**Kick-off: vertical take-off mapping aircraft**

Surveyors, farm advisers and university labs buy mapping aircraft from our catalogue. Many of them work from woodland tracks and small yards with no runway and no room for a belly landing. They want the range of a fixed wing and the landing of a multicopter. We will build an electric fixed-wing drone that takes off and lands vertically. Plan for 300 a year. It sits in the middle of the market: cost matters, but not ahead of flight time.

What it has to do:

- Carry a camera of 0.8 kg for 95 minutes on one charge, including take-off and landing.
- Survey at 20 m/s or less, so that the photographs stay sharp.
- Hold its place over the landing spot in wind of 7 m/s.
- Weigh no more than 8 kg at take-off, camera included.
- Work outdoors from -10 to 40 °C.

Size and transport:

- Span no more than 2.4 m.
- It travels in an estate car, so no piece may be longer than 1.35 m once it is taken down. One person takes the wings off with at most one small hand tool, and has no wing cables to plug in by hand.

The camera is given. In its cage it measures 110 x 68 mm in plan and stands 100 mm above its mounting face. It looks straight down through a lens up to 55 mm across. The cage has four M3 holes, 56 mm apart along its length and 60 mm apart across it, centred on the lens. The customer must be able to take the camera out without disturbing the rest of the aircraft.

Layout, materials, processes and suppliers are open. Show me the loads you designed to, and tell me plainly where the margins are thin.

The designer's answer:

**What the flight asks for**

I plan for 6.3 kg ready to fly plus the 0.8 kg camera: 7.1 kg, or 69.7 N. Three cases size the aircraft: hover, a climb at 1.6 times the weight as reserve against wind, and a 3 g pull-up.

Positions below are in mm from the wing root's leading edge on the centre line, at belly level: x to the side, y aft, z up.

**Why it needs both a wing and rotors**

A plain multicopter of this weight draws about 1,140 W (50 A at 22.8 V). Ninety-five minutes of that is 1.8 kWh. At 570 Wh for a 2.5 kg pack, the battery alone would weigh 7.9 kg.

A tail-sitter needs no extra motors, but it hovers with its wing broadside to the wind. At 7 m/s that is 30 Pa x 0.5 m² x 1.2 = 18 N, a quarter of the weight, just when it must land on a small spot.

So I keep the wing level and add four fixed lift rotors, which stop in cruise. The price is their mass and drag.

The wing has about 0.50 m², with a 262 mm root chord and a 2,160 mm span. At 18 m/s it needs a lift coefficient of 69.7 / (198 Pa x 0.50) = 0.70. With a maximum of 1.2 it stalls near 14 m/s.

**Keeping five propellers apart**

All five propellers are 406 mm across. The front lift rotors stand almost level with the cruise propeller, so the booms go 438 mm out: two radii of 203 mm and a 32 mm gap. Fore and aft the rotors sit at y = -247 and 441. The rear discs pass over the last 24 mm of the wing, about 18 mm above it.

In a balanced hover each rotor gives 17.4 N. Ideal power is 17.4 N x 7.4 m/s = 129 W, or about 215 W at the shaft. At 4,900 rpm that is 0.42 N m, against 0.55 rated. The climb needs 0.67 N m, or 0.72 at the front with the balance at y = 73. That is under the 0.9 peak but over the rating, so the motor's maker must say for how long it holds. Diagonal rotors turn the same way, so differences in torque give yaw.

Each boom is an 18 x 16 mm carbon tube. The climb then puts 29.8 N x 336 mm = 10.0 N m at the front clamp. The wire slot leaves a section modulus of about 115 mm³, so the stress there is about 87 MPa. The boom hangs under a glass-filled nylon pylon, and even lift presses it up into the saddles. The aluminium caps below carry the weight of boom and rotors in cruise, and the differences between front and rear lift. Both wing spars pass through closed eyes in the pylon, so the rotors' lift goes straight into the spars.

**A wing joint that carries everything**

The wings slide onto two carbon joiners. In a 3 g pull-up each half of the span lifts 3 x 69.7 / 2 = 105 N, centred about 361 mm outside the joint: 38 N m. If the main joiner (13.9 x 12 mm, 117 mm³) took it all, it would see about 325 MPa, against the 600 MPa I allow for such tube. A 10 x 8 mm tube has 58 mm³ and would reach about 655 MPa.

A sprung slider catches a steel pin as the wing seats, and two nylon screws per wing bear on the joiners. A connector in the root ribs mates in the same movement. Each lift controller has its own pair of 40 A contacts there, for a 36 A peak.

**A propeller longer than its ground clearance**

The cruise propeller turns 83 mm above the ground with a 203 mm radius, so a blade pointing down would reach 120 mm below the belly. Legs long enough to clear it would drag through the whole flight. Instead the motor has an index sensor, and its controller parks the blades level for hover and landing. The blades also fold back on a milled yoke.

At a lift-to-drag ratio of 9, cruise takes 7.7 N x 18 m/s = 139 W of thrust power, or 214 W at the shaft. That is 0.43 N m at 4,700 rpm, against 0.9 rated. With 80% efficiency in motor and controller, and 25 W for the electronics, the battery gives 214 / 0.8 + 25 = 292 W.

**Foam skin, plywood bones**

The outer shape is moulded bead foam with an 8 mm fuselage wall. Composite shells would be stiffer, but would take far more hours per aircraft. Foam cannot hold a 2.5 kg battery in a hard landing, so a cage of 3 mm laser-cut plywood carries battery, power board and camera. What landing load it bears has to be worked out. The cage is glued to the sleeves that hold the joiners.

The camera bay is 126 x 90 mm with about 115 mm of height. The camera stands on its own plate, which drops in through the rear hatch and is held by two screws.

**Moving surfaces**

Each surface has its own servo, with arm and horn both 16 mm long and parallel, so it follows one to one. With the full 245 Pa of 20 m/s air on the whole aileron, the hinge moment is 0.07 N m, against 0.25 rated. An elevator half needs 0.06, against 0.15.

**Current and cables**

Hover draws about 50 A. The climb draws 50 x 1.6^1.5 = 101 A, and I count on 105 A. The battery connector is rated at 110 A, with 300 A peaks. Wires run from the root connector through the wing and the pylon into the boom, and on to the controllers under the motors. There is no main fuse, because a blown one would drop the aircraft. The autopilot watches the current instead, and the battery plug is pulled for handling.

**How 300 a year chooses the processes**

- **Injection moulding** pays for pylons (600 a year), pod hulls (1,200) and horns (1,500). Pylons and hulls get draft.
- **Nylon powder printing** makes the root ribs, tail seat and fin foot. They are intricate, and a tool for 300 would not pay.
- **Laser cutting** makes the plywood, the motor decks and the firewall, so these stay flat.
- **Milling** makes collars and clamp caps, whose bores must fit the booms.
- **Foam moulds** need thick edges, so trailing edges end 3 mm thick.

**Putting it together and opening it again**

The cage, with sleeves, tail tube and tail seat, is built on the bench and closed between the fuselage halves. Nose motor, belly guard and electronics go on, and then the tail is screwed down. Each root rib is then glued to the fuselage while latched to its own wing, so that pin, connector and joiners line up. Booms, camera plate, battery and hatches follow, and the propellers come last. Two latched hatches open the battery and camera bays. Three screws free the tail, whose leads have slack to reach their plugs.

**Against the brief**

- **Camera of 0.8 kg, given size:** met. It takes 110 x 68 x 100 mm of the bay's 126 x 90 x 115, and the plate has its four holes. The belly window is 60 mm across for a 55 mm lens, and the camera comes out on its plate.
- **95 minutes:** to be tested. 91 minutes at 292 W and 4 minutes at 1,140 W use 519 of 570 Wh. A reserve of 9% is thin; if it goes, the pack must grow within the 0.9 kg left.
- **20 m/s or less:** met by calculation, at 18 m/s.
- **Wind of 7 m/s:** to be tested, once tilt and yaw torque in a crosswind are worked out.
- **8 kg:** met on the mass budget, at 7.1 kg.
- **-10 to 40 °C:** to be tested, above all the cold battery. At -10 °C it can lose more than the 9% in reserve, so preheating or a larger pack has to be settled first.
- **Span:** met, 2,160 mm of 2,400.
- **Longest piece:** met, 1,200 mm of 1,350, for the fuselage with its tail.
- **Wings off:** met. One hex key and a latch, and the connector parts by itself.
- **Cost:** not costed; quotes are still to be asked for.

Weak spots that stay open:

- **Balance.** The rotors centre on y = 97, but I estimate the balance near y = 73 with the camera. Sliding the battery 30 mm aft brings it to about 84. Without the camera it lies at 52 to 64, and the front rotors work harder. Ballast in the camera's place would bring it back. If the front motors can't bear the climb for long enough, the rotors must move forward; if an even 0.67 N m is still too much, the motors must be larger.
- **Blade parking.** If the index sensor fails, a landing can break a blade. A second sensor has to be added.
- **Battery connector.** A long climb runs it close to its continuous rating. It needs a larger size, or the autopilot a time limit on the climb.

design.py (build123d, millimetres) builds the pieces and their assembly, and ends with product, the parts list, where each made piece names the folder of its shop programs. Part 1 of 3:

FILE: design.py
"""Electric VTOL mapping aircraft: moulded foam airframe, four lift rotors on two booms, folding tractor propeller.

The datum is the wing root's leading edge on the centre line, at belly level: x to port, y aft, z up.
"""
import math
from bisect import bisect_left
from functools import cache

from build123d import *


CUT, KEEP = Mode.SUBTRACT, Mode.INTERSECT
SIDES = (1, -1)  # port, starboard
UP, DOWN, AFT, FORE, PORT, STARBOARD = (0, 0, 1), (0, 0, -1), (0, 1, 0), (0, -1, 0), (1, 0, 0), (-1, 0, 0)

# Fuselage. Rows: y, half width, keel, crown, height of the widest line, fullness above and below it
GUARD_T, GUARD_RIM, GUARD_Y = 0.8, 30, (-165, 495)
FUSELAGE = [(-215, 33, 50, 116, 83, 2, 2), (-200, 43, 41, 129, 83, 2.15, 2.2), (-170, 57, 24, 142, 84, 2.3, 2.9),
            (-120, 72, 3, 151, 85, 2.5, 4), (-60, 79, GUARD_T, 156, 87, 2.5, 4.2), (0, 80, GUARD_T, 158, 88, 2.5, 4),
            (100, 80, GUARD_T, 158, 88, 2.5, 4), (200, 79, GUARD_T, 157, 88, 2.6, 4), (300, 77, GUARD_T, 154, 88, 2.7, 4),
            (400, 73, 6, 150, 90, 2.7, 4), (500, 63, 24, 144, 94, 2.7, 3.8), (600, 51, 52, 136, 99, 2.8, 3.5),
            (700, 35, 79, 127, 104, 2.8, 3.2), (800, 22, 84, 121, 104, 2.8, 3), (880, 11, 88, 118, 104, 2.6, 2.6)]
WALL, ROOM = 8, (-174, 690)  # foam wall and the length of the hollow
SEAM = 0.3
SILL, DECK, HATCH_HALF = 108, 138, 50
FRONT_HATCH, REAR_HATCH = (-192, 18), (72, 330)
CANOPY_END, RAMP_Y, RAMP = -20, -162, 30
HATCH_LEAN, TONGUE_LEAN = 15, 35  # end faces of the front hatch, and of the rear one, whose tail is a tongue under the crown
MAGNET = Pos(0, RAMP_Y, SILL) * Rot(-RAMP, 0, 0) * Pos(0, -23, 0)  # on the front hatch alone, far from the compass
MAGNET_D, MAGNET_H = 10, 3
LATCH_YS, LATCH_FLOOR, LATCH_CUP_D, LATCH_BARREL_D = (-14, 96), 153.5, 30, 12
LATCH_REACH, LATCH_BAR_T, LATCH_STEM_D, LATCH_FLATS, LATCH_GAP, LATCH_WASHER_T = 42, 3, 6, 4.6, 0.6, 0.8
LATCH_TURN, LATCH_WING, LATCH_HEEL, LATCH_POINT, LATCH_RIM, LATCH_KEY = 90, 4, 9, 12.4, 2.5, 2  # pointer and stops
PIP_AT, PIP_R, PIP_H, PIP_SLOT = 38.5, 3, 0.7, 4  # detent of the shut latch
GPS_Y, GPS_D, GPS_TOP = 384, 26, 151.5
GPS_Z = 130  # floor of the receiver's pocket
LENS_Y, LENS_D = 241, 64  # camera window and cooling air outlet
FOOT_X, FOOT_Y, FOOT_D = 70, 228, 26

# Sections. Rows: % of the chord, upper and lower ordinate in % of the thickness
FLAT_FOIL = [(0, 30, 30), (1, 45, 17), (4, 63.5, 7.5), (9, 79.5, 2), (16, 92.5, 0), (25, 99.3, 0), (36, 99, 0), (49, 91, 0), (64, 72.3, 0), (81, 42.7, 0), (100, 0, 0)]
EVEN_FOIL = [(u, h, -h) for (u, _, _), h in zip(FLAT_FOIL, (0, 14.2, 26.9, 37.6, 45.3, 49.5, 49.4, 44.5, 35.1, 20.6, 0))]
BLUNT = 3  # trailing edges, thick enough for the beads to fill

# Wing. Rows: x, leading edge, trailing edge, underside, thickness
WING_Z, CHORD, WING_T, TIP_X = 110, 262, 31, 1080
STUB_X, ROOT_X, PANEL_X = 96, 99, 111
WING = [(PANEL_X, 0, CHORD, WING_Z, WING_T), (430, 0, CHORD, WING_Z, WING_T), (540, 0, 254, WING_Z, 30), (650, 2, 244, WING_Z, 28),
        (800, 9, 229, WING_Z, 25), (890, 19, 219, WING_Z, 22), (970, 33, 209, 113, 19), (1020, 51, 203, 117, 15),
        (1054, 74, 199, 120, 12), (1073, 105, 196, 123, 9), (TIP_X, 150, 194, 125, 5)]
FAIRING = [(44, -15, 318, 98, 47), (58, -12, 296, 101, 43), (72, -6, 276, 106, 36), (84, -1.5, 265, 109, 32.5), (STUB_X, 0, CHORD, WING_Z, WING_T)]
EDGE_FROM, EDGE_DEPTH = 600, 6
PITOT_X, PITOT_Z, PITOT_Y, PITOT_D, PITOT_BUSH_D, PITOT_BUSH = 978, 120, 4, 3, 5, (33, 54)
PITOT_SPIGOT = 10  # barbed end that the hose is pushed over
PANEL_T, TOP_SKIN = 3, 4  # underside panels and the foam over the bays
# Spars: y, tube, joiner, outer end, length of the joiner
SPARS = [(47, 16, 14, 800, 700), (171, 14, 12, 530, 500)]
SPAR_FROM, SLIDE, STOP_L, STOP_PLAY = 107, 0.1, 15, 1
# Spars and sleeves are bonded on the two mandrels of one jig, which sets their distance; the rear tube's seats are slots that give way to it,
# and the rear joiner's larger play takes up what is left
REAR_FLOAT, JOINER_PLAYS = 0.6, (SLIDE, 0.3)
TIP_SPAR_D, TIP_SPAR, TIP_BUSH_L, TIP_FLANGE = 8, (760, 950), 40, 2
ROOT_SCREW_X, ROOT_SCREW_LS = 104, (12, 8)
# Bays between the foam ribs: from x, to x, from y, to y
BAYS = [(133, 268, 61, 160), (276, 419, 61, 160), (457, 590, 61, 160), (650, 756, 61, 168), (764, 868, 61, 163), (119, 268, 182, 222), (276, 412, 182, 222)]
INNER_PANEL = [(PANEL_X, 33), (419, 33), (419, 228), (PANEL_X, 228)]
OUTER_PANEL = [(457, 33), (800, 33), (875, 42), (875, 170), (540, 188), (457, 188)]
WIRE_Y, PLUG_Y, WIRE_Z = 130, 133, 123  # wire way into the boom, and root plug
PLUG_SCREWS, PLUG_FLANGE, PLUG_BODY = 47, (53, 12.5, 1), (41.3, 10.7, 7)  # D-sub shell size B, IEC 60807-3
SOCKET_NOSE, PLUG_NOSE, PLUG_GAP = (38.4, 7.9, 6.2), (39.9, 9.4, 5.9), 6.7  # and from flange to flange when mated
PAIR_OFF, PAIR_PITCH = 12.5, 6.9  # its two pairs of power contacts, one for each lift controller
SOCKET_X = ROOT_X + PLUG_FLANGE[2]
PLUG_X = SOCKET_X + PLUG_GAP
BOOM_PLUG, BOOM_PLUG_X, PLUG_WINDOW, PLUG_WINDOW_X = (20, 14, 8), 336, (40, 52), 358  # plugs of the pods, behind a cover in the inner panel
LOCK_Y, LOCK_X, LOCK_T, LOCK_TOP = 89, 115, 4, 138
LOCK_Z, LOCK_PIN_D, LOCK_NECK_D, LOCK_HOLE_D, LOCK_TRAVEL, LOCK_SCREWS = 128, 6, 3, 7, 2.2, 10.5
LOCK_STUD, LOCK_FLATS, LOCK_FLATS_L, LOCK_INSERT_L, LOCK_BOSS_D = 9, 5, 6, 8, 10
LOCK_LEAD = 0.5  # chamfer at both mouths of the slider's eye, on which it rides home behind the pin's head
SPRING_D, SPRING_WIRE, SPRING_L, SPRING_FREE, SPRING_Z = 3.6, 0.4, 8, 9.5, 114.5

# Tail. Rows: distance along the span, leading edge, trailing edge, middle plane, thickness
TAIL_Z, TAIL_Y, TAIL_SEAT, TAIL_TOP, FIN_Z = 107, 712, 98, 117, 128
STABILISER = [(0, 704, 878, TAIL_Z, 17), (150, 712, 872, TAIL_Z, 16), (240, 724, 868, TAIL_Z, 13), (283, 742, 867, TAIL_Z, 11), (300, 775, 866, TAIL_Z, 8), (306, 825, 865, TAIL_Z, 5)]
FIN = [(FIN_Z, 750, 905, 0, 17), (270, 772, 920, 0, 15.5), (330, 786, 926, 0, 14), (360, 803, 928, 0, 12), (380, 832, 930, 0, 8), (387, 880, 930, 0, 5)]
UPRIGHT = Plane(origin=(0, 0, 0), x_dir=(0, 0, 1), z_dir=(-1, 0, 0))
FOOT_SCREW_X, FOOT_SCREW_Y, FOOT_PLATE, CROSS_SCREW = 15, 721, 3, (810, 122)
POST_D, TONGUE, SEAT_FLOOR, SEAT_TOP, SEAT_HALF, SEAT_Y = 8, (6, 14, 126), 89, 102, 7, (676, 843)
TAIL_ROD_D, STAB_ROD_Y, STAB_ROD_L, FIN_ROD_Y, FIN_ROD_Z, TAIL_WIRE_Y = 5, 795, 500, 836, (93, 333), 782
TAIL_TUBE_D, TAIL_TUBE_Z, TAIL_TUBE = 10, 95.5, (304, 822)  # it runs on under the stabiliser, past all three tail screws
TAIL_PLUG, TAIL_PLUG_Y = (12.6, 10, 6), 742
LOOP_LANE, LOOP_TOP = 1.8, FIN_Z - 2  # service loops of the tail's leads, side by side in the well under the fin

# Control surfaces. Each frame lies on the hinge at the horn: X along the hinge, Y aft, the horn toward -Z
AILERON_AT, AILERON_SWEEP, AILERON_SPAN, AILERON_SET = (635, 200, 114), 3, (-95, 250), (0, 12)
ELEVATOR_AT, ELEVATOR_SPAN = (85, 828, TAIL_Z), (-61, 183)
RUDDER_AT, RUDDER_RAKE, RUDDER_SPAN = (0, 872, 208), 6, (-117, 73)
AILERON_HINGES, ELEVATOR_HINGES, RUDDER_HINGES = (-65, 65, 195), (-40, 140), (-90, 50)
HINGE_GAP, END_GAP, BEVEL = 0.8, 1, 28
HINGE_D, HINGE_L, KNUCKLE_D, HINGE_SINK = 2.5, 13, 3, 6
ARM, ARM_T, ROD_L, ROD_D, ROD_BEND, ROD_OFF, ROD_LEG = 16, 1.5, 55, 1.5, 3, 4, 8
HORN_TAB = (5, 28, 1)
BIG_SERVO, SMALL_SERVO = (28, 13, 24), (23, 12, 20)  # cases of 17 g and 9 g servos
SERVO_NECK, SERVO_NOSE, SERVO_LUG, COVER_T = 5, 6.5, 4.5, 1

# Booms and lift rotors. Rotors: side, y, hand seen from above (1 anticlockwise), angle of the blades
BOOM_X, BOOM_Z, BOOM_D, ROTOR_YS = 438, 92, 18, (-247, 441)
ROTORS = [(1, ROTOR_YS[0], -1, 5.5), (-1, ROTOR_YS[0], 1, -3), (1, ROTOR_YS[1], 1, 12.5), (-1, ROTOR_YS[1], -1, 1)]
CLAMP_YS, CLAMP_W, CLAMP_SCREWS, CLAMP_HALF, CLAMP_EAR, CLAMP_GAP = (94, 166), 10, 14.5, 19, 4, 0.5
PYLON_WALL, PYLON_RIB, CHIMNEY, CHIMNEY_Z, DRAFT = 2, 3, (11, 44), 100, 1
PEG_D, PEG_L, KEY_D, KEY_L, KEY_IN, KEY_PLAY = 4, 2.5, 3, 6, 4, 0.05  # the pylon's peg and the collars' dowels, which set the motors upright
POD_BOW, POD_STERN, POD_HALF, POD_RIM, POD_KEEL, POD_DECK_T = -40, 57, 24, 8.5, -9, 2.5
POD_WALL, POD_SCREWS, POD_PILOT_L = 1.6, [(side * x, y) for x, y in ((11, -27), (9, 26)) for side in SIDES], 8.5
POD_VENT_W, POD_VENT_X, POD_VENT_YS = 2, 10.5, (34, 40, 46)
POD_INLET, POD_INLET_AT, PHASE_SLOT, PHASE_Y = (20, 3), (15, 30), (14, 6.5), -31.3
COLLAR_D, COLLAR_L, COLLAR_BLEND, PINCH_X, PINCH_END, PINCH_HALF, SLIT = 24, 24, 4.5, 13.5, 17, 5.5, 1.5
COLLAR_FLOOR, COLLAR_WAY, SHELF_Y, SHELF_HALF, SHELF_Z, SHELF_SCREWS = 3, 10, 31, 12, 3, (8.5, 36, 50)
MOTOR_D, MOTOR_H, PROP_R, PROP_HUB, PROP_CAP = 46, 29, 203, 5, 1.5
MOTOR_PCD, PROP_SCREWS, MOTOR_SHAFT = 25, 12, 4
LIFT_PITCH, LIFT_CONING, LIFT_BLADE = 140, 1, [(8, 16), (20, 17), (36, 28), (55, 36), (85, 31), (120, 24), (160, 17), (190, 12), (PROP_R, 6)]
LIFT_ESC, LIFT_ESC_Y, LIFT_ESC_RIBS, HEAT_PAD = (17, 36, 8), 2, (-5, 15), (11, 34, 2)
LIFT_ESC_Z = POD_RIM - HEAT_PAD[2] - LIFT_ESC[2]

# Cruise drive. Its pieces lie along their own Z, which points forward from the firewall's face
NOSE_Y, NOSE_Z, RING_D, RING_T, SPINNER_D, SPINNER_L, CRUISE_SET = -218, 83, 64, 3, 30, 46, 4
CRUISE_PCD, VENT_PCD, VENT_D, SHAFT_D, SHAFT_WAY = 30, 47, 8, 6, 12
MOUNT_D, MOUNT_WALL, MOUNT_L, MOUNT_PCD, MOUNT_BOSS, MOUNT_PROUD = 58, 1.5, 44, 54, (6, 8), 0.5
ANCHOR, ANCHOR_AT, ANCHOR_T, LEAD_R, LEAD_WAY = 64, 26, 3, 34.5, 16  # the mount's flange in the foam, and the groove of the motor's leads
YOKE_Z, YOKE_T, YOKE_W, PIVOT_R, FORK_W, BLADE_EYE, BLADE_HEEL, SPINNER_Z = 22, 9, 14, 23, 6.2, 4, 5.5, 6
CRUISE_PITCH, CRUISE_BLADE, BLADE_RAKE = 305, [(8, 5), (22, 12), (42, 25), (68, 28), (105, 23), (140, 15), (165, 8), (PROP_R - PIVOT_R, 3)], 3
FOLD = 62  # a folded blade lies on the nose

# Plywood cage and what it carries
PLY, SLOT_PLAY, TAB, CAGE_HALF, CAGE_Y, CAGE_FLOOR = 3, 0.2, 16, 45, (-80, 312), 12
TRAY_Z, TRAY_NOSE, TRAY_TABS, BAY_Z, BAY_Y, BAY_TAB = 16, -125, (-68, -18, 60, 160, 260), 78, 130, 146
FORMER_YS, FORMER_TAB_Z, CATCH_TAB_Y = (175, 304), 48, 45
# The camera's bay is open to the rear hatch and takes a body of 124 x 88, 110 high, with its lens in the window: a Sony RX1R II or a6000
CAMERA_PLATE, CAMERA_HOLES, CAMERA_SCREWS, TEE_NUT_D = (88, 124), (60, 56), [(side * 38, LENS_Y - side * 54) for side in SIDES], 4.2
CAMERA_SOCKET, CAMERA_SOCKET_AT = (18, 12, 10), (-38, 141)
# The pack slides up to 30 aft under its straps, which trims the balance by 12 toward the middle of the rotors
BATTERY, BATTERY_Y, STRAP_YS, STRAP_W, STRAP_T = (84, 178, 80), -30, (-45, 20), 20, 1.5
BATTERY_PLUG, BATTERY_PLUG_Y, PLUG_PAD_T = (26, 24, 13), -85, 2  # it sticks to a pad on the pack, under the front hatch
BOARD, BOARD_Y, BOARD_HOLES, STANDOFF_L = (84, 76, 1.6), 132, (37, 28), 10
INLET_YS, NOSE_PLUG_Y, NOSE_PITCH = (-29, -16.5), -6, 10.9  # the battery lead's holes and the nose's XT90 on the board
OUTLET_XS, OUTLET_Y, OUTLET_PITCH = (35, 24), -12.4, 7.2  # XT60 of each side's front and rear pod
SERVO_PLUG, PILOT_PLUG, PAYLOAD_PLUG, XT30_PITCH = (26.5, 28.5), (-10, 28.5), (-23, 33.5), 5
AUTOPILOT, AUTOPILOT_Y, PAD_T = (60, 42, 16), 151, 4
RADIO, RADIO_AT, CRUISE_ESC, CRUISE_ESC_AT = (10, 40, 20), (78, 116), (12, 62, 30), (-46, 70)
AIRSPEED, AIRSPEED_AT, SENSOR_WINDOW = (26, 18, 9), (-810, 78), (38, 26)
INSERT_M3, INSERT_M4, INSERT_L, CLEAR_M3, SINK_M3 = 4, 5, 6, 3.4, 6.8
TAP_PILOT, MOUNT_PILOT = 1.8, 2.3  # for tapping screws of 2.2 and 2.9


# ---------------------------------------------------------------- plain features

def block(xs, ys, zs, mode=Mode.ADD, at=Location()):
    """A box between limits; a single number stands for plus and minus that much."""
    (x0, x1), (y0, y1), (z0, z1) = (sorted(r) if isinstance(r, tuple) else (-r, r) for r in (xs, ys, zs))
    add(Solid.make_box(x1 - x0, y1 - y0, z1 - z0, Plane((x0, y0, z0))).moved(at), mode=mode)


def barrel(start, end, d, mode=Mode.ADD, at=Location()):
    """A round boss, or with CUT a hole, from one point to another."""
    way = Vector(end) - Vector(start)
    add(Solid.make_cylinder(d / 2, way.length, Plane(origin=start, z_dir=way)).moved(at), mode=mode)


def prism(plane, corners, limits, mode=Mode.ADD, radius=0):
    """A polygon on that plane, extruded between two distances from it."""
    with BuildSketch(plane.offset(limits[0])) as outline:
        Polygon(*corners, align=None)
        if radius:
            fillet(outline.vertices(), radius)
    extrude(outline.sketch, limits[1] - limits[0], dir=plane.z_dir, mode=mode)


def drafted(places, size, root, end, mode=Mode.ADD, radius=0):
    """Ribs or pockets of a moulding: rectangles at one height that narrow by the draft on their way to another."""
    with BuildSketch(Plane.XY.offset(root)) as outline:
        with Locations(*places):
            Rectangle(*size)
        if radius:
            fillet(outline.vertices(), radius)
    extrude(outline.sketch, abs(end - root), dir=(0, 0, end - root), taper=DRAFT, mode=mode)


def turned(corners, mode=Mode.ADD):
    """A profile of (radius, z), revolved about Z."""
    with BuildSketch(Plane.XZ) as profile:
        Polygon(*corners, align=None)
    revolve(profile.sketch, Axis.Z, mode=mode)


def about(middle, size):
    return middle - size / 2, middle + size / 2


def polar(pcd, count, start=0):
    return [(pcd / 2 * math.cos(a), pcd / 2 * math.sin(a)) for a in (math.radians(start + 360 * k / count) for k in range(count))]


def toward(point, way):
    """The place of a screw, nut or tube whose Z points that way."""
    return Location(Plane(origin=point, z_dir=way))


def drilled(moulding, holes):
    """A foam moulding with the holes that lie across its mould's pull."""
    with BuildPart() as piece:
        add(moulding)
        for mouth, way, d, depth, sink in holes:
            barrel((0, 0, -1), (0, 0, depth), d, CUT, toward(mouth, way))
            if sink:
                add(Solid.make_cone(sink / 2 + 0.3, d / 2, (sink - d) / 2 + 0.3).moved(toward(mouth, way) * Pos(0, 0, -0.3)), mode=CUT)
    return piece.part


def mirrored(port_piece):
    with BuildPart() as piece:
        add(mirror(port_piece, about=Plane.YZ, mode=Mode.PRIVATE))
    return piece.part


# ---------------------------------------------------------------- skins

def row_at(rows, x):
    """The row at x, on curves that pass through the given rows and never overshoot them."""
    rates = [[(v - u) / (b[0] - a[0]) for u, v in zip(a, b)] for a, b in zip(rows, rows[1:])]
    slopes = [rates[0], *([2 * p * q / (p + q) if p * q > 0 else 0 for p, q in zip(a, b)] for a, b in zip(rates, rates[1:])), rates[-1]]
    k = max([0] + [i for i, row in enumerate(rows[:-1]) if row[0] <= x])
    h = rows[k + 1][0] - rows[k][0]
    t = (x - rows[k][0]) / h
    return [(1 + 2 * t) * (1 - t) ** 2 * a + t * (1 - t) ** 2 * h * p + t * t * (3 - 2 * t) * b + t * t * (t - 1) * h * q
            for a, b, p, q in zip(rows[k], rows[k + 1], slopes[k], slopes[k + 1])]


def stations(rows, count, limits=None):
    """Rows at even steps along the outline, closer where it turns in."""
    x0, x1 = limits or (rows[0][0], rows[-1][0])
    fine = [row_at(rows, x0 + (x1 - x0) * k / 2000) for k in range(2001)]
    run = [0]
    for a, b in zip(fine, fine[1:]):
        run.append(run[-1] + math.hypot(b[0] - a[0], 2 * (b[1] - a[1])))
    return [fine[min(range(2001), key=lambda i: abs(run[i] - run[-1] * k / (count - 1)))] for k in range(count)]


def oval(y, half, keel, crown, widest, above, below):
    """A section of the fuselage: two superellipses that meet at the widest line."""
    edges = []
    for high, power in ((crown - widest, above), (keel - widest, below)):
        points = []
        for k in range(17):
            c, s = math.cos(k * math.pi / 16), math.sin(k * math.pi / 16)
            r = (abs(c) ** power + abs(s) ** power) ** (-1 / power)
            points.append(Vector(half * r * c, y, widest + high * r * s))
        ways = [Vector(0, 0, way * high * math.pi / 16) for way in (1, -1)]
        edges.append(Edge.make_spline(points, ways, parameters=list(range(17)), scale=False))
    return Wire(edges)


def grown(row, by):
    """A row of the fuselage, moved out or in by that much along the skin's normal."""
    ahead = row_at(FUSELAGE, row[0] + 1)
    return [row[0], *(row[i] + way * by * math.hypot(1, ahead[i] - row[i]) for i, way in ((1, 1), (2, -1), (3, 1))), *row[4:]]


@cache
def fuselage_skin(grow=0, limits=None):
    """The fuselage as one solid, grown or shrunk by that much all round."""
    return Solid.make_loft([oval(*grown(row, grow)) for row in stations(FUSELAGE, 36, limits)])


def foil(row, ordinates=FLAT_FOIL):
    """An aerofoil across X with a blunt trailing edge."""
    x, nose, tail, base, thick = row
    lips = (BLUNT, 0) if ordinates is FLAT_FOIL else (BLUNT / 2, -BLUNT / 2)
    faces = [[Vector(x, nose + (tail - nose) * o[0] / 100, base + thick * o[i] / 100 + lip * (o[0] / 100) ** 2) for o in ordinates] for i, lip in zip((1, 2), lips)]
    return Wire([*(Edge.make_spline(f, parameters=list(range(len(f)))) for f in faces), Edge.make_line(faces[0][-1], faces[1][-1])])


def wing_top(x, y):
    """Height of the wing's upper face."""
    _, nose, tail, base, thick = row_at(WING, x)
    u = (y - nose) / (tail - nose)
    return base + thick * row_at(FLAT_FOIL, 100 * u)[1] / 100 + BLUNT * u * u


@cache
def wing_skin():
    return Solid.make_loft([foil(row) for row in stations(WING, 44)])


@cache
def stabiliser_skin():
    rows = [(-x, *rest) for x, *rest in STABILISER[:0:-1]] + STABILISER
    return Solid.make_loft([foil(row, EVEN_FOIL) for row in stations(rows, 45)])


@cache
def fin_skin():
    return Solid.make_loft([UPRIGHT * foil(row, EVEN_FOIL) for row in stations(FIN, 24)])


# ---------------------------------------------------------------- fuselage

def spar_z(tube):
    return WING_Z + PANEL_T + tube / 2


@cache
def fuselage_room():
    """The hollow, less the ledges and pads that stand in it."""
    with BuildPart() as room:
        add(fuselage_skin(-WALL, ROOM))
        block(90, (CAGE_Y[1], REAR_HATCH[1] + 18), (DECK - 8, 200), CUT)  # pocket of the rear hatch's tongue
        block(90, about(GPS_Y, GPS_D + 20), (GPS_Z - 5, 200), CUT)  # pad of the satellite receiver
        block(90, about(sum(TAIL_TUBE) / 2, 10), (TAIL_TUBE_Z - 10, 200), CUT)  # web that steadies the tail tube
    return room.part


def end_face(y, level, lean, low):
    """A hatch's end from the side, from the top down to a height; it passes y at that level and leans aft by that angle."""
    return [(y + (z - level) * math.tan(math.radians(lean)), z) for z in (200, low)]


def canopy_line(gap):
    """The front hatch's canopy, seen from the side."""
    front = FRONT_HATCH[0] + gap
    ramp = SILL + (RAMP_Y - front) * math.tan(math.radians(RAMP))
    return [*end_face(front, ramp, -HATCH_LEAN, ramp), (RAMP_Y, SILL), *end_face(CANOPY_END - gap, DECK - 10, HATCH_LEAN, SILL)[::-1]]


def front_outline(gap):
    """The canopy, and the narrower part that carries its latch."""
    prism(Plane.YZ, canopy_line(gap), (-120, 120))
    rear = FRONT_HATCH[1] - gap
    prism(Plane.YZ, [(2 * CANOPY_END, DECK), (2 * CANOPY_END, 200), *end_face(rear, row_at(FUSELAGE, rear)[3], HATCH_LEAN, DECK)], about(0, 2 * (HATCH_HALF - gap)))


def rear_line(gap):
    """The rear hatch from the side. Its ends are parallel: it slides in aft and down, and its latch then keeps the tongue home."""
    front, rear = (end_face(y, row_at(FUSELAGE, y)[3], -TONGUE_LEAN, DECK) for y in (REAR_HATCH[0] + gap, REAR_HATCH[1] - gap))
    return [*front, *rear[::-1]]


def seat_side():
    """The tail seat's beam from the side; its end rises with the keel."""
    front, rear = SEAT_Y
    return [(front, SEAT_FLOOR), (TAIL_TUBE[1] + 2, SEAT_FLOOR), (rear, SEAT_FLOOR + 2), (rear, SEAT_TOP), (front, SEAT_TOP)]


def anchor(plane, centre, play, limits):
    """The motor mount's flange: square, so that the foam takes the motor's torque as well as its pull."""
    prism(plane, [(i * (ANCHOR / 2 + play), centre + k * (ANCHOR / 2 + play)) for i, k in ((1, 1), (-1, 1), (-1, -1), (1, -1))], limits, radius=8)


@cache
def fuselage_body():
    """The port half's outside, with the fairing of the wing root."""
    with BuildPart() as body:
        add(fuselage_skin())
        block((0, 200), (-300, 1000), (-10, 200), KEEP)
        add(Solid.make_loft([foil(row) for row in FAIRING]))
    return body.part


@cache
def fuselage_hollow():
    """All that the core of the port half's mould forms."""
    cage = CAGE_HALF + PLY
    with BuildPart() as hollow:
        add(fuselage_room())
        lip, tunnel = NOSE_Y + RING_T, ROOM[0] + 6
        block(RING_D, (NOSE_Y, lip + MOUNT_PROUD), about(NOSE_Z, 2 * RING_D))  # the hot firewall stands clear of the foam
        barrel((0, NOSE_Y, NOSE_Z), (0, tunnel, NOSE_Z), MOUNT_D + SLIDE)  # motor mount
        anchor(Plane.XZ, NOSE_Z, SLIDE / 2, about(-NOSE_Y - ANCHOR_AT - ANCHOR_T / 2, ANCHOR_T + SLIDE))
        corner = (MOUNT_PCD / math.sqrt(2) + MOUNT_BOSS[0]) / 2 + 0.2
        prism(Plane.XZ, [(0, NOSE_Z - corner), (corner, NOSE_Z - corner), (corner, NOSE_Z + corner), (0, NOSE_Z + corner)], (-lip - MOUNT_BOSS[1] - 0.5, -NOSE_Y), radius=MOUNT_BOSS[0] / 2)
        prism(Plane.XY, [(0, lip), (MOUNT_D / 2, lip), (LEAD_R + 0.5, lip + 8), (LEAD_R + 2.5, lip + 14), (LEAD_R + 2.5, tunnel), (0, tunnel)], about(NOSE_Z, LEAD_WAY))  # its leads
        front_outline(0)
        prism(Plane.YZ, rear_line(0), (-HATCH_HALF, HATCH_HALF))
        for ys in ((2 * CANOPY_END, FRONT_HATCH[1]), (REAR_HATCH[0], CAGE_Y[1])):
            block(HATCH_HALF, ys, (SILL, DECK))
        block(cage, CAGE_Y, (CAGE_FLOOR, DECK))  # plywood cage
        block(cage, (FRONT_HATCH[1], REAR_HATCH[0]), (DECK - 1, DECK + PLY))
        block(CAGE_HALF - 1, (TRAY_NOSE - 1, CAGE_Y[0] + 1), (TRAY_Z, 60))
        barrel((0, LENS_Y, -5), (0, LENS_Y, 20), LENS_D)
        for y, tube, *_ in SPARS:
            barrel((0, y, spar_z(tube)), (ROOT_X, y, spar_z(tube)), tube + SLIDE)
        block((0, ROOT_X), about(PLUG_Y, PLUG_FLANGE[0] + 3), about(WIRE_Z, PLUG_FLANGE[1] + 2))
        barrel((0, LOCK_Y, LOCK_Z), (ROOT_X, LOCK_Y, LOCK_Z), LOCK_BOSS_D + 1)
        barrel((0, 0, -MAGNET_H), (0, 0, 1), MAGNET_D + SLIDE, at=MAGNET)
        barrel((0, GPS_Y, GPS_Z), (0, GPS_Y, 170), GPS_D + SLIDE)
        block(5, (GPS_Y - 30, GPS_Y), (GPS_Z - 6, GPS_Z + 7))  # its lead
        barrel((0, TAIL_TUBE[0], TAIL_TUBE_Z), (0, SEAT_Y[0] + 1, TAIL_TUBE_Z), TAIL_TUBE_D + SLIDE)
        block(60, (TAIL_Y, 900), (TAIL_SEAT, 200))  # the stabiliser's step
        prism(Plane.YZ, seat_side(), (-SEAT_HALF, SEAT_HALF))  # tail seat
        block(SEAT_HALF, (SEAT_Y[0], TAIL_Y + 1), (SEAT_FLOOR, SEAT_TOP + TAIL_PLUG[2] + 1))  # and the lead above it
        block(FOOT_SCREW_X + 5, about(FOOT_SCREW_Y, 10), (TAIL_SEAT - 5, TAIL_SEAT + 1))
    return hollow.part


@cache
def make_port_fuselage():
    with BuildPart() as half:
        add(fuselage_body())
        add(fuselage_hollow(), mode=CUT)
    return half.part


def make_starboard_fuselage():
    return mirrored(make_port_fuselage())


LATCHES = [Pos(0, y, LATCH_FLOOR) * Rot(0, 0, a) for y, a in zip(LATCH_YS, (0, 180))]


def latch_seat(latch):
    """Stepped hole of the latch cup with its keyway, and room for the bar's pip below."""
    low = DECK - LATCH_FLOOR
    barrel((0, 0, -1.5), (0, 0, 20), LATCH_CUP_D + SLIDE, CUT, latch)
    barrel((0, 0, low - 1), (0, 0, 20), LATCH_BARREL_D + SLIDE, CUT, latch)
    block((0, LATCH_BARREL_D / 2 + LATCH_KEY + 0.2), (LATCH_KEY + SLIDE) / 2, (low - 1, 0), CUT, latch)
    barrel((0, 0, low - 1), (0, 0, low + 2 * PIP_H), 2 * LATCH_REACH + 2, CUT, latch)


def make_front_hatch():
    with BuildPart() as outline:
        front_outline(SEAM)
    with BuildPart() as inside:
        add(fuselage_room())
        block(90, (LATCH_YS[0] - 22, 60), (DECK, 200), CUT)  # pad under the latch
    with BuildPart() as hatch:
        add(fuselage_skin())
        add(outline.part, mode=KEEP)
        add(inside.part, mode=CUT)
        latch_seat(LATCHES[0])
        barrel((0, 0, -1), (0, 0, MAGNET_H), MAGNET_D + SLIDE, CUT, MAGNET)
    return hatch.part


def make_rear_hatch():
    with BuildPart() as inside:
        add(fuselage_skin(-WALL, ROOM))
        block(HATCH_HALF - 12, (LATCH_YS[1] + 22, CAGE_Y[1] - 2), (DECK - 1, 200), KEEP)
    with BuildPart() as hatch:
        add(fuselage_skin())
        prism(Plane.YZ, rear_line(SEAM), about(0, 2 * (HATCH_HALF - SEAM)), KEEP)
        add(inside.part, mode=CUT)
        latch_seat(LATCHES[1])
    return hatch.part


def belly_line(belly, v, wall):
    """Points across the belly from rim to rim, that much outside it."""
    def point(u):
        n = belly.normal_at(u, v)
        return belly.position_at(u, v) + Vector(n.X, 0, n.Z) * wall / (1 - n.Y ** 2)
    start = bisect_left(range(50000), -GUARD_RIM, key=lambda k: -point(k / 100000).Z) / 100000
    return [point(start + (1 - 2 * start) * k / 30) for k in range(31)]


def belly_section(belly, v):
    """The guard's section: the belly's line below the rim, and the same one wall further out."""
    inner, outer = belly_line(belly, v, 0), belly_line(belly, v, GUARD_T)
    return Wire([*(Edge.make_spline(points, parameters=list(range(len(points)))) for points in (inner, outer)), *(Edge.make_line(inner[k], outer[k]) for k in (0, -1))])


def make_belly_guard():
    belly = fuselage_skin().faces().sort_by(Axis.Z)[0]
    front, rear = (bisect_left(range(1000), y, key=lambda k: belly.position_at(0.5, k / 1000).Y) / 1000 for y in GUARD_Y)
    with BuildPart() as guard:
        add(Solid.make_loft([belly_section(belly, front + (rear - front) * k / 55) for k in range(56)]))
        barrel((0, LENS_Y, -5), (0, LENS_Y, 20), LENS_D - 4, CUT)
    return guard.part


def make_foot():
    """Keeps the wings level on the ground; its seat has the chine's section."""
    _, half, keel, crown, *rest = row_at(FUSELAGE, FOOT_Y)
    chine = Face(oval(-FOOT_D, half + GUARD_T, keel - GUARD_T, crown, *rest)).moved(Pos(-FOOT_X, 0, 0))
    with BuildPart() as foot:
        Cone(FOOT_D / 2, FOOT_D / 2 - 7, GUARD_RIM - 6, align=(Align.CENTER, Align.CENTER, Align.MIN))
        fillet(foot.edges().sort_by(Axis.Z)[0], 3)
        extrude(chine, 2 * FOOT_D, dir=(0, 1, 0), mode=CUT)
    return foot.part


def make_latch_cup():
    """Origin on the cup's floor. The knob's pointer runs in a gap of the raised rim, from +X (shut) to +Y (open)."""
    r, neck, bore, low = LATCH_CUP_D / 2, LATCH_BARREL_D / 2, LATCH_STEM_D / 2 + 0.15, DECK - LATCH_FLOOR + LATCH_GAP
    with BuildPart() as cup:
        turned([(LATCH_HEEL + 0.4, 0), (r - 1, 0), (r - 1, LATCH_RIM), (LATCH_HEEL + 0.4, LATCH_RIM)])
        block((-LATCH_WING / 2, r), (-LATCH_WING / 2, r), (0, LATCH_RIM), CUT)
        turned([(bore, low), (neck - 0.5, low), (neck, low + 0.5), (neck, -1.5), (r, -1.5), (r, 4), (r - 1.2, 4), (r - 2.2, 0), (bore + 0.5, 0), (bore, -0.5)])
        block((neck - 1, neck + LATCH_KEY), LATCH_KEY / 2, (low + 2, -1.5))  # key in the foam
    return cup.part


def make_latch_knob():
    shoulder, half = DECK - LATCH_FLOOR, LATCH_WING / 2
    with BuildPart() as knob:
        barrel((0, 0, 0), (0, 0, 1.5), 14)
        with BuildSketch():
            SlotOverall(2 * LATCH_HEEL, LATCH_WING)
            Polygon((0, -half), (LATCH_POINT - 1.5, -half), (LATCH_POINT, 0), (LATCH_POINT - 1.5, half), (0, half), align=None)
        extrude(amount=6)
        fillet(knob.edges().group_by(Axis.Z)[-1], 0.8)
        barrel((0, 0, 0), (0, 0, shoulder - LATCH_BAR_T + 0.1), LATCH_STEM_D)
        for angle in (0, 180, 270):  # three flats, on which the bar fits one way only
            block((LATCH_FLATS / 2, 4), 4, (shoulder - 5, shoulder), CUT, Rot(0, 0, angle))
        barrel((0, 0, shoulder - 5), (0, 0, shoulder + 7), TAP_PILOT, CUT)
    return knob.part


def make_latch_bar():
    """It bends a little to let its pip click into the catch plate."""
    with BuildPart() as pip:
        with Locations((0, 0, PIP_H - PIP_R)):
            Sphere(PIP_R)
        block(PIP_R, PIP_R, (-PIP_H, PIP_R), KEEP)
    with BuildPart() as bar:
        with BuildSketch():
            with Locations((0, LATCH_REACH / 2 - 3)):
                SlotOverall(LATCH_REACH + 6, 12, rotation=90)
            Circle(7.5)
        extrude(amount=-LATCH_BAR_T)
        for side in SIDES:  # ramps that draw the hatch down
            prism(Plane.XZ, [(side * 3, 0), (side * 7, 0), (side * 7, -1.4)], (-LATCH_REACH - 1, -14), CUT)
        with BuildSketch():
            Circle(LATCH_STEM_D / 2 + 0.1)
            with Locations((0, LATCH_FLATS / 2 + 0.1)):
                Rectangle(LATCH_FLATS + 0.2, 2 * (LATCH_FLATS + 0.2), mode=KEEP)
        extrude(amount=-LATCH_BAR_T, mode=CUT)
        add(pip.part.moved(Pos(0, PIP_AT, 0)))
    return bar.part


# ---------------------------------------------------------------- plywood cage

def tabs(places, half=CAGE_HALF):
    """Tabs to both sides of a cross piece."""
    with Locations(*((0, v) for v in places)):
        Rectangle(2 * (half + PLY), TAB)


def window(xs, ys, radius=6):
    with Locations((sum(xs) / 2, sum(ys) / 2)):
        RectangleRounded(xs[1] - xs[0], ys[1] - ys[0], radius, mode=CUT)


BOARD_POSTS = [(i * BOARD_HOLES[0], BOARD_Y + k * BOARD_HOLES[1]) for i in SIDES for k in SIDES]


def make_side_plate():
    """Drawn with X aft and Y up."""
    (front, rear), slot = CAGE_Y, PLY + SLOT_PLAY
    with BuildPart() as plate:
        with BuildSketch():
            Polygon((front, CAGE_FLOOR), (rear, CAGE_FLOOR), (rear, DECK), (CANOPY_END + 6, DECK), (CANOPY_END - 20, 100), (front, 100), align=None)
            with Locations((CATCH_TAB_Y, DECK)):
                Rectangle(TAB, 2 * PLY)
            with Locations(*((y, TRAY_Z + PLY / 2) for y in TRAY_TABS), (BAY_TAB, BAY_Z + PLY / 2)):
                Rectangle(TAB + SLOT_PLAY, slot, mode=CUT)
            with Locations(*((y + PLY / 2, FORMER_TAB_Z) for y in FORMER_YS)):
                Rectangle(slot, TAB + SLOT_PLAY, mode=CUT)
            (main_y, main, *_), (rear_y, aft, *_) = SPARS
            with Locations((main_y, spar_z(main))):
                Circle((main + SLIDE) / 2, mode=CUT)
            with Locations((rear_y, spar_z(aft))):
                SlotOverall(aft + SLIDE + REAR_FLOAT, aft + SLIDE, mode=CUT)
            for ys, zs in (((-68, -18), (28, 50)), ((-4, 42), (28, 100)), ((54, 112), (28, 84)), ((124, 166), (28, 68)), ((188, 292), (28, 76)),
                           ((104, 156), (92, 130)), ((188, 240), (92, 128)), ((250, 292), (92, 128))):
                window(ys, zs)
        extrude(amount=PLY)
    return plate.part


def make_tray():
    """Carries the battery, the power board and the camera."""
    with BuildPart() as tray:
        with BuildSketch():
            side = [(CAGE_HALF - 9, TRAY_NOSE), (CAGE_HALF, CAGE_Y[0] - 10), (CAGE_HALF, CAGE_Y[1] - 4)]
            Polygon(*side, *((-x, y) for x, y in side[::-1]), align=None)
            tabs(TRAY_TABS)
            with Locations(*((s * CAGE_HALF, y) for s in SIDES for y in STRAP_YS)):
                Rectangle(2 * (CAGE_HALF - BATTERY[0] / 2), STRAP_W + 2, mode=CUT)
            with Locations((0, LENS_Y)):
                Circle(LENS_D / 2, mode=CUT)
            with Locations(*CAMERA_SCREWS):
                Circle(TEE_NUT_D / 2, mode=CUT)
            with Locations(*BOARD_POSTS):
                Circle(CLEAR_M3 / 2, mode=CUT)
            for ys in ((-112, -60), (-32, 8), (36, 88), (100, 166)):
                window((-26, 26), ys)
        extrude(amount=PLY)
    return tray.part


def make_camera_plate():
    """Carries the camera on countersunk screws. It drops in through the rear hatch, guided by the side plates and both formers."""
    with BuildPart() as plate:
        with BuildSketch():
            with Locations((0, LENS_Y)):
                RectangleRounded(*CAMERA_PLATE, 6)
                Circle(LENS_D / 2, mode=CUT)
            with Locations(*CAMERA_SCREWS):
                Circle(CLEAR_M3 / 2, mode=CUT)
        extrude(amount=PLY)
        with Locations(Pos(0, LENS_Y) * Rot(180, 0, 0)):
            with GridLocations(*CAMERA_HOLES, 2, 2):
                CounterSinkHole(CLEAR_M3 / 2, SINK_M3 / 2, PLY, 90)
    return plate.part


def former(top):
    """A bulkhead from the tray up to that height, drawn with Y up."""
    with Locations((0, (TRAY_Z + PLY + top) / 2)):
        Rectangle(2 * CAGE_HALF, top - TRAY_Z - PLY)
    tabs([FORMER_TAB_Z])


def make_middle_former():
    with BuildPart() as plate:
        with BuildSketch():
            former(BAY_Z + PLY)
            window((-35, 35), (TRAY_Z + PLY + 11, BAY_Z - 7))
        extrude(amount=PLY)
    return plate.part


def make_rear_former():
    with BuildPart() as plate:
        with BuildSketch():
            former(DECK)
            window((-37, 37), (TRAY_Z + PLY + 11, BAY_Z - 7))
            with Locations((0, TAIL_TUBE_Z)):
                Circle((TAIL_TUBE_D + SLIDE) / 2, mode=CUT)
            for xs in ((-37, -12), (12, 37)):
                window(xs, (BAY_Z + 7, DECK - 8))
        extrude(amount=PLY)
    return plate.part


def make_shelf():
    """Carries the autopilot and the camera's socket above the power board."""
    with BuildPart() as shelf:
        with BuildSketch():
            with Locations((0, (BAY_Y + FORMER_YS[0]) / 2)):
                Rectangle(2 * CAGE_HALF, FORMER_YS[0] - BAY_Y)
            tabs([BAY_TAB])
            for side in SIDES:  # for leads, and for the driver of the board's rear screws
                window(about(side * BOARD_HOLES[0], 9), about(BOARD_Y + BOARD_HOLES[1], 15), 3)
            window(about(CAMERA_SOCKET_AT[0], 5), about(CAMERA_SOCKET_AT[1], 12), 2)
        extrude(amount=PLY)
    return shelf.part


def make_catch_plate():
    """Ties the cage under the bridge between the hatches; both latch bars turn under it."""
    with BuildPart() as plate:
        with BuildSketch():
            Rectangle(2 * (CAGE_HALF + PLY), REAR_HATCH[0] - FRONT_HATCH[1] - 1)
            with GridLocations(2 * (CAGE_HALF + PLY), 0, 2, 1):
                Rectangle(2 * PLY, TAB + SLOT_PLAY, mode=CUT)
            ends = [abs(CATCH_TAB_Y - y) - PIP_AT for y in LATCH_YS]
            for side in SIDES:  # slots for the bars' pips; the plate fits either way round
                window(about(0, PIP_SLOT), sorted((side * (min(ends) - 3), side * (max(ends) + 3))), 1)
                window(sorted((side * 8, side * 34)), (-8, 8))
        extrude(amount=PLY)
    return plate.part


def make_power_board():
    with BuildPart() as board:
        with BuildSketch():
            RectangleRounded(*BOARD[:2], 3)
            with GridLocations(2 * BOARD_HOLES[0], 2 * BOARD_HOLES[1], 2, 2):
                Circle(1.6, mode=CUT)
            with Locations(*((0, y) for y in INLET_YS)):  # the battery lead is soldered in
                Circle(2.2, mode=CUT)
        extrude(amount=BOARD[2])
    return board.part


# ---------------------------------------------------------------- control surfaces

AILERON_FRAMES = [Pos(s * AILERON_AT[0], *AILERON_AT[1:]) * Rot(0, 0, -s * AILERON_SWEEP) for s in SIDES]
ELEVATOR_FRAMES = [Pos(s * ELEVATOR_AT[0], *ELEVATOR_AT[1:]) for s in SIDES]
RUDDER_FRAME = Pos(*RUDDER_AT) * Rot(-RUDDER_RAKE, 0, 0) * Rot(0, 90, 0)


class Control:
    """A servo, its pushrod and a surface. Arm and horn are equally long and parallel, so the surface follows the servo one to one."""

    def __init__(self, name, frame, hand, case, face, hinges, throw, setting=0):
        self.name, self.frame, self.hand, self.case, self.face, self.hinges = name, frame, hand, case, face, hinges
        self.throw = [end - setting for end in throw]
        rise = face + case[1] / 2
        self.axis = Vector(0, -math.sqrt(ROD_L ** 2 - rise ** 2), rise)
        flip, turn = Rot(0, 90 - 90 * hand, 0), Rot(setting, 0, 0)
        self.surface = frame * turn
        self.servo = frame * Pos(self.axis) * flip
        self.arm = frame * Pos(self.axis) * turn * Rot(0, 0, 90 - 90 * hand)
        self.cover = frame * Pos(0, self.axis.Y, face - COVER_T / 2) * flip
        self.rod = frame * Pos((turn * Pos(0, 0, -ARM)).position) * Rot(math.degrees(math.asin(-rise / ROD_L)), 0, 0) * flip
        self.keepers = [self.rod, self.rod * Pos(0, -ROD_L, 0) * Rot(180, 0, 0)]

    def way(self, x, y, z):
        return tuple((self.frame * Pos(x, y, z)).position - self.frame.position)

    def hinge_holes(self, fore_or_aft):
        """Mouth, direction, diameter, depth and countersink of each hinge's hole."""
        return [((self.frame * Pos(x, fore_or_aft * HINGE_GAP, 0)).position, self.way(0, fore_or_aft, 0), HINGE_D, HINGE_L, HINGE_SINK) for x in self.hinges]

    def cut_out(self, span):
        """Takes the surface and its servo out of the fixed panel."""
        block((span[0] - END_GAP, span[1] + END_GAP), (-HINGE_GAP, 120), 40, CUT, self.frame)
        length, thick, high = self.case
        nose = self.axis.Y + SERVO_NOSE
        block((4 * self.hand, -self.hand * (SERVO_NECK + high + 0.3)), (nose - length - SERVO_LUG - 0.3, nose + SERVO_LUG + 0.3), (self.face - 5, self.face + thick), CUT, self.frame)
        block((9 * self.hand, -35 * self.hand), (self.axis.Y - 31, self.axis.Y + 16), (self.face - 5, self.face), CUT, self.frame)

    def shape(self, skin, span):
        """The moving surface: bevelled behind the hinge, slit for the horn."""
        back = HINGE_GAP + 30 * math.tan(math.radians(BEVEL))
        add(skin)
        prism(Plane(self.frame * Plane.YZ.location), [(HINGE_GAP, -1.5), (back, -31.5), (120, -31.5), (120, 31.5), (back, 31.5), (HINGE_GAP, 1.5)], span, KEEP)
        block(ARM_T / 2 + 0.05, HORN_TAB[:2], (-12, HORN_TAB[2]), CUT, self.frame)


SIDE_NAMES = ("port", "starboard")
AILERONS = [Control(f"{n} aileron", f, s, BIG_SERVO, WING_Z - AILERON_AT[2], [s * x for x in AILERON_HINGES], (-28, 22), a) for n, f, s, a in zip(SIDE_NAMES, AILERON_FRAMES, SIDES, AILERON_SET)]
ELEVATORS = [Control(f"{n} elevator", f, s, SMALL_SERVO, -8, [s * x for x in ELEVATOR_HINGES], (-25, 25)) for n, f, s in zip(SIDE_NAMES, ELEVATOR_FRAMES, SIDES)]
RUDDER = Control("rudder", RUDDER_FRAME, -1, BIG_SERVO, -8.5, RUDDER_HINGES, (-25, 25))
CONTROLS = [*AILERONS, RUDDER, *ELEVATORS]


@cache
def surface_moulding(control, skin, span):
    with BuildPart() as surface:
        control.shape(skin(), span)
    return surface.part


AILERON_BLANK, ELEVATOR_BLANK, RUDDER_BLANK = (AILERONS[0], wing_skin, AILERON_SPAN), (ELEVATORS[0], stabiliser_skin, ELEVATOR_SPAN), (RUDDER, fin_skin, RUDDER_SPAN)


@cache
def make_port_aileron():
    return drilled(surface_moulding(*AILERON_BLANK), AILERONS[0].hinge_holes(1))


def make_starboard_aileron():
    return mirrored(make_port_aileron())


@cache
def make_port_elevator():
    return drilled(surface_moulding(*ELEVATOR_BLANK), ELEVATORS[0].hinge_holes(1))


def make_starboard_elevator():
    return mirrored(make_port_elevator())


def make_rudder():
    return drilled(surface_moulding(*RUDDER_BLANK), RUDDER.hinge_holes(1))


def make_horn():
    front, rear, top = HORN_TAB
    with BuildPart() as horn:
        with BuildSketch(Plane.YZ):
            Polygon((front, top), (front, -6.5), (-2.3, 2.2 - ARM), (2, -2.5 - ARM), (rear, -5), (rear, top), align=None)
            with Locations((0, -ARM)):
                Circle(3.2)
                Circle(ROD_D / 2 + 0.1, mode=CUT)
            with GridLocations(12, 0, 2, 1):  # keys for the glue
                with Locations(((front + rear) / 2, -2)):
                    Circle(1, mode=CUT)
        extrude(amount=ARM_T / 2, both=True)
    return horn.part


def make_pushrod():
    """Both ends are bent square; the origin is where one passes the horn."""
    with BuildPart() as rod:
        with BuildLine() as path:
            FilletPolyline((ROD_OFF - ROD_LEG, 0), (ROD_OFF, 0), (ROD_OFF, -ROD_L), (ROD_OFF - ROD_LEG, -ROD_L), radius=ROD_BEND)
        with BuildSketch(Plane.YZ.offset(ROD_OFF - ROD_LEG)):
            Circle(ROD_D / 2)
        sweep(path=path.line)
    return rod.part


def make_servo_cover():
    with BuildPart() as cover:
        with BuildSketch():
            with Locations((-13, -7.5)):
                RectangleRounded(43, 46, 4)
            RectangleRounded(5, 19, 2, mode=CUT)
        extrude(amount=COVER_T / 2, both=True)
    return cover.part


# ---------------------------------------------------------------- wing

@cache
def edge_band():
    """Plan of the guard that runs along the outer leading edge and round the tip."""
    line = []
    for x, nose, *_ in stations(WING, 16, (EDGE_FROM, TIP_X - 1)):
        slope = row_at(WING, x + 0.5)[1] - row_at(WING, x - 0.5)[1]
        line.append((x - EDGE_DEPTH * slope / math.hypot(1, slope), nose + EDGE_DEPTH / math.hypot(1, slope)))
    line += [(TIP_X - EDGE_DEPTH + 1, 175), (TIP_X - EDGE_DEPTH + 2, 205)]
    with BuildPart() as band:
        with BuildSketch(Plane.XY.offset(WING_Z - 20)):
            with BuildLine():
                Spline(*line)
                Polyline(line[-1], (TIP_X + 20, line[-1][1]), (TIP_X + 20, -20), (line[0][0], -20), line[0])
            make_face()
        extrude(amount=70, dir=(0, 0, 1))
    return band.part


def bay(x0, x1, y0, y1):
    """A pocket in the wing's underside whose ceiling follows the upper face."""
    ends = []
    for x in (x0, x1):
        roof = [Vector(x, y, wing_top(x, y) - TOP_SKIN) for y in (y0 + (y1 - y0) * k / 4 for k in range(5))]
        floor = [roof[-1], Vector(x, y1, WING_Z - 5), Vector(x, y0, WING_Z - 5), roof[0]]
        ends.append(Wire([Edge.make_spline(roof), *(Edge.make_line(a, b) for a, b in zip(floor, floor[1:]))]))
    return Solid.make_loft(ends, ruled=True)


PITOT_HOLE = (Vector(PITOT_X, PITOT_BUSH[0], PITOT_Z), AFT, PITOT_BUSH_D + SLIDE, PITOT_BUSH[1] + 4 - PITOT_BUSH[0], 0)
WING_HOLES = [PITOT_HOLE, *AILERONS[0].hinge_holes(-1)]

@cache
def wing_moulding():
    under, rebate = WING_Z - 5, WING_Z + PANEL_T
    with BuildPart() as wing:
        add(wing_skin())
        add(edge_band(), mode=CUT)
        AILERONS[0].cut_out(AILERON_SPAN)
        prism(Plane.XY, [(x - 5 * (x == PANEL_X), y) for x, y in INNER_PANEL], (under, rebate), CUT)
        prism(Plane.XY, OUTER_PANEL, (under, rebate), CUT)
        add([bay(*limits) for limits in BAYS], mode=CUT)
        for y, tube, _, end, _ in SPARS:  # channels, open below
            block((ROOT_X, end), about(y, tube), (under, spar_z(tube)), CUT)
            barrel((ROOT_X, y, spar_z(tube)), (end, y, spar_z(tube)), tube, CUT)
            block(about(BOOM_X, 2 * CLAMP_HALF), about(y, tube + 6.5), (under, spar_z(tube)), CUT)  # pylon, with room for its gate and its eyes
            barrel((BOOM_X - CLAMP_HALF, y, spar_z(tube)), (BOOM_X + CLAMP_HALF, y, spar_z(tube)), tube + 2 * PYLON_WALL + 0.6, CUT)
        y, tube, _, end, _ = SPARS[0]
        for xs, d in (((end, end + TIP_FLANGE), tube), ((end, TIP_SPAR[1]), TIP_SPAR_D)):  # the tip spar and its bush
            block(xs, about(y, d), (under, spar_z(tube)), CUT)
            barrel((xs[0], y, spar_z(tube)), (xs[1], y, spar_z(tube)), d, CUT)
        block(about(BOOM_X, 2 * CLAMP_HALF), (SPARS[0][0], SPARS[1][0]), (under, WIRE_Z + 6), CUT)
        block((ROOT_X, BAYS[0][0] + 1), (LOCK_Y, PLUG_Y + PLUG_FLANGE[0] / 2 + 1), (under, WIRE_Z + 7), CUT)  # root plug
        block((BAYS[0][1] - 1, BAYS[1][0] + 1), about(PLUG_Y, 44), (under, WIRE_Z + 6), CUT)  # wire ways through the ribs
        block((BAYS[2][1] - 1, AILERON_AT[0] - 20), about(WIRE_Y + 8, 10), (under, WIRE_Z - 2), CUT)
        block((BAYS[2][1] - 1, BAYS[4][0] + 1), about(AIRSPEED_AT[1], 8), (under, WIRE_Z - 2), CUT)
        block((BAYS[4][1] - 1, PITOT_X), about(AIRSPEED_AT[1], 6), (under, PITOT_Z + 3.5), CUT)  # pitot hose, and its bend
        block((PITOT_X - 18, PITOT_X + 4), (PITOT_BUSH[1], AIRSPEED_AT[1] + 3), (under, PITOT_Z + 3.5), CUT)
        block((ROOT_X, LOCK_X + 12), about(LOCK_Y, 29), (under, 160), CUT)  # root lock
    return wing.part


@cache
def make_port_wing():
    return drilled(wing_moulding(), WING_HOLES)


def make_starboard_wing():
    return mirrored(make_port_wing())


@cache
def edge_guard_moulding():
    with BuildPart() as guard:
        add(wing_skin())
        add(edge_band(), mode=KEEP)
    return guard.part


@cache
def make_port_edge_guard():
    return drilled(edge_guard_moulding(), [PITOT_HOLE])


def make_starboard_edge_guard():
    return mirrored(make_port_edge_guard())


def make_inner_panel():
    with BuildPart() as panel:
        with BuildSketch():
            Polygon(*INNER_PANEL, align=None)
            with Locations((PLUG_WINDOW_X, PLUG_Y)):
                RectangleRounded(*PLUG_WINDOW, 3, mode=CUT)
        extrude(amount=PANEL_T / 2, both=True)
    return panel.part


def make_outer_panel():
    servo = AILERONS[0].servo.position
    with BuildPart() as panel:
        with BuildSketch():
            Polygon(*OUTER_PANEL, align=None)
            with Locations(Pos(servo.X, servo.Y) * Rot(0, 0, -AILERON_SWEEP) * Pos(-12.5, -7.5)):
                RectangleRounded(35, 39, 1, mode=CUT)
            with Locations((-AIRSPEED_AT[0], AIRSPEED_AT[1])):
                RectangleRounded(*SENSOR_WINDOW, 2, mode=CUT)
        extrude(amount=PANEL_T / 2, both=True)
    return panel.part


def make_cover(opening):
    """Shuts a window in a wing's panel. The starboard sensor cover carries the airspeed sensor, which takes static pressure from its bay."""
    with BuildPart() as cover:
        with BuildSketch():
            RectangleRounded(*(size + 10 for size in opening), 4)
        extrude(amount=COVER_T)
    return cover.part


def make_stop_plug(joiner):
    """Bonded into a spar just beyond the joiner's end, which its closed face at z = 0 stops."""
    r = (joiner - SLIDE) / 2
    with BuildPart() as plug:
        turned([(0, 0), (r, 0), (r, STOP_L - 0.8), (r - 0.8, STOP_L), (r - 1.8, STOP_L), (r - 1.8, 2), (0, 2)])
    return plug.part


def make_tip_bush():
    """Holds the tip spar in the main spar's end; origin under its flange, Z outboard."""
    _, tube, bore, *_ = SPARS[0]
    r, inner = (bore - SLIDE) / 2, (TIP_SPAR_D + SLIDE) / 2
    with BuildPart() as bush:
        turned([(inner, -TIP_BUSH_L), (r - 0.8, -TIP_BUSH_L), (r, 0.8 - TIP_BUSH_L), (r, 0), (tube / 2 - SLIDE, 0), (tube / 2 - SLIDE, TIP_FLANGE), (inner + 0.5, TIP_FLANGE), (inner, TIP_FLANGE - 0.5)])
    return bush.part


def root_section(x):
    return Face(foil((x, *WING[0][1:])))


def tube_seat(xs, y, z, d, mode=CUT):
    """A hole along X for the main tube; for the rear one a slot, which takes up the scatter of their distance."""
    if y == SPARS[0][0]:
        barrel((xs[0], y, z), (xs[1], y, z), d, mode)
        return
    with BuildSketch(Plane.YZ.offset(xs[0])) as slot:
        with Locations((y, z)):
            SlotOverall(d + REAR_FLOAT, d)
    extrude(slot.sketch, xs[1] - xs[0], mode=mode)


def plug_seat(seat, back):
    """Screw posts and window of a D-sub half, which is fitted and changed from the joint face."""
    for y in about(PLUG_Y, PLUG_SCREWS):
        barrel((seat, y, WIRE_Z), (back, y, WIRE_Z), 7)
        barrel((seat, y, WIRE_Z), (back, y, WIRE_Z), TAP_PILOT, CUT)
    block((seat, back), about(PLUG_Y, PLUG_BODY[0] + 0.7), about(WIRE_Z, PLUG_BODY[1] + 0.7), CUT)


@cache
def make_port_root_rib():
    """Faces the fuselage's wing stub; takes both sleeves, the socket and the lock pin."""
    with BuildPart() as rib:
        extrude(root_section(STUB_X), ROOT_X - STUB_X, dir=(1, 0, 0))
        plug_seat(ROOT_X, STUB_X - 4)
        for y, tube, *_ in SPARS:
            tube_seat((STUB_X, ROOT_X), y, spar_z(tube), tube + SLIDE)
        barrel((ROOT_X - LOCK_STUD - 1, LOCK_Y, LOCK_Z), (ROOT_X, LOCK_Y, LOCK_Z), LOCK_BOSS_D)  # the lock pin screws into an insert, from the joint face
        barrel((ROOT_X - LOCK_STUD - 1, LOCK_Y, LOCK_Z), (ROOT_X, LOCK_Y, LOCK_Z), 4.4, CUT)
        barrel((ROOT_X - LOCK_INSERT_L, LOCK_Y, LOCK_Z), (ROOT_X, LOCK_Y, LOCK_Z), INSERT_M4, CUT)
    return rib.part


def make_starboard_root_rib():
    return mirrored(make_port_root_rib())


# Undersides of the heads of the nylon screws whose tips keep the joiners from walking
ROOT_SCREW_ZS = [spar_z(d) + (joiner - play) / 2 + length for (_, d, joiner, *_), play, length in zip(SPARS, JOINER_PLAYS, ROOT_SCREW_LS)]


@cache
def make_port_wing_rib():
    """Caps the wing panel; holds the spars' ends, the two root screws, the plug and the lock."""
    lock_face, floor = LOCK_X + LOCK_T + 0.3, SPRING_Z + SPRING_L - LOCK_TRAVEL
    slot = (LOCK_X - 0.2, lock_face)
    with BuildPart() as rib:
        extrude(root_section(ROOT_X), PANEL_X - ROOT_X, dir=(1, 0, 0))
        for y0, y1 in ((15, 35), (59, 80), (180, 235)):  # pockets
            roof = [(y, wing_top(PANEL_X, y) - 2) for y in (y1, (y0 + y1) / 2, y0)]
            prism(Plane.YZ, [(y0, WING_Z + PANEL_T), (y1, WING_Z + PANEL_T), *roof], (ROOT_X + 1.5, PANEL_X), CUT)
        for (y, tube, joiner, *_), head in zip(SPARS, ROOT_SCREW_ZS):
            z, seat = spar_z(tube), head - 0.6
            tube_seat((ROOT_X, PANEL_X), y, z, joiner + 2 * SLIDE)
            add(Solid.make_cone(joiner / 2 + 0.8, joiner / 2, 0.8, Plane((ROOT_X, y, z), z_dir=(1, 0, 0))), mode=CUT)
            tube_seat((SPAR_FROM, PANEL_X), y, z, tube + SLIDE)
            barrel((ROOT_SCREW_X, y, z), (ROOT_SCREW_X, y, seat), 4.4, CUT)
            barrel((ROOT_SCREW_X, y, seat - INSERT_L), (ROOT_SCREW_X, y, seat), INSERT_M4, CUT)
            barrel((ROOT_SCREW_X, y, seat), (ROOT_SCREW_X, y, seat + 5), 8.2, CUT)
        block((ROOT_X, PLUG_X + PLUG_FLANGE[2]), about(PLUG_Y, PLUG_FLANGE[0] + 1), about(WIRE_Z, PLUG_FLANGE[1] + 1), CUT)
        plug_seat(PLUG_X + PLUG_FLANGE[2], PANEL_X + 4)
        block((PANEL_X, lock_face), about(LOCK_Y, 28), (WING_Z + PANEL_T, LOCK_TOP))  # lock housing
        block(slot, about(LOCK_Y, 14.5), (floor, LOCK_TOP - 1.8), CUT)
        block(slot, about(LOCK_Y, 8.5), (floor, LOCK_TOP), CUT)
        block(slot, about(LOCK_Y, SPRING_D + 0.6), (SPRING_Z, floor), CUT)
        barrel((ROOT_X, LOCK_Y, LOCK_Z), (lock_face, LOCK_Y, LOCK_Z), LOCK_PIN_D + 0.6, CUT)
        for y in about(LOCK_Y, 2 * LOCK_SCREWS):
            barrel((PANEL_X + 1, y, LOCK_Z), (lock_face, y, LOCK_Z), TAP_PILOT, CUT)
    return rib.part


def make_starboard_wing_rib():
    return mirrored(make_port_wing_rib())
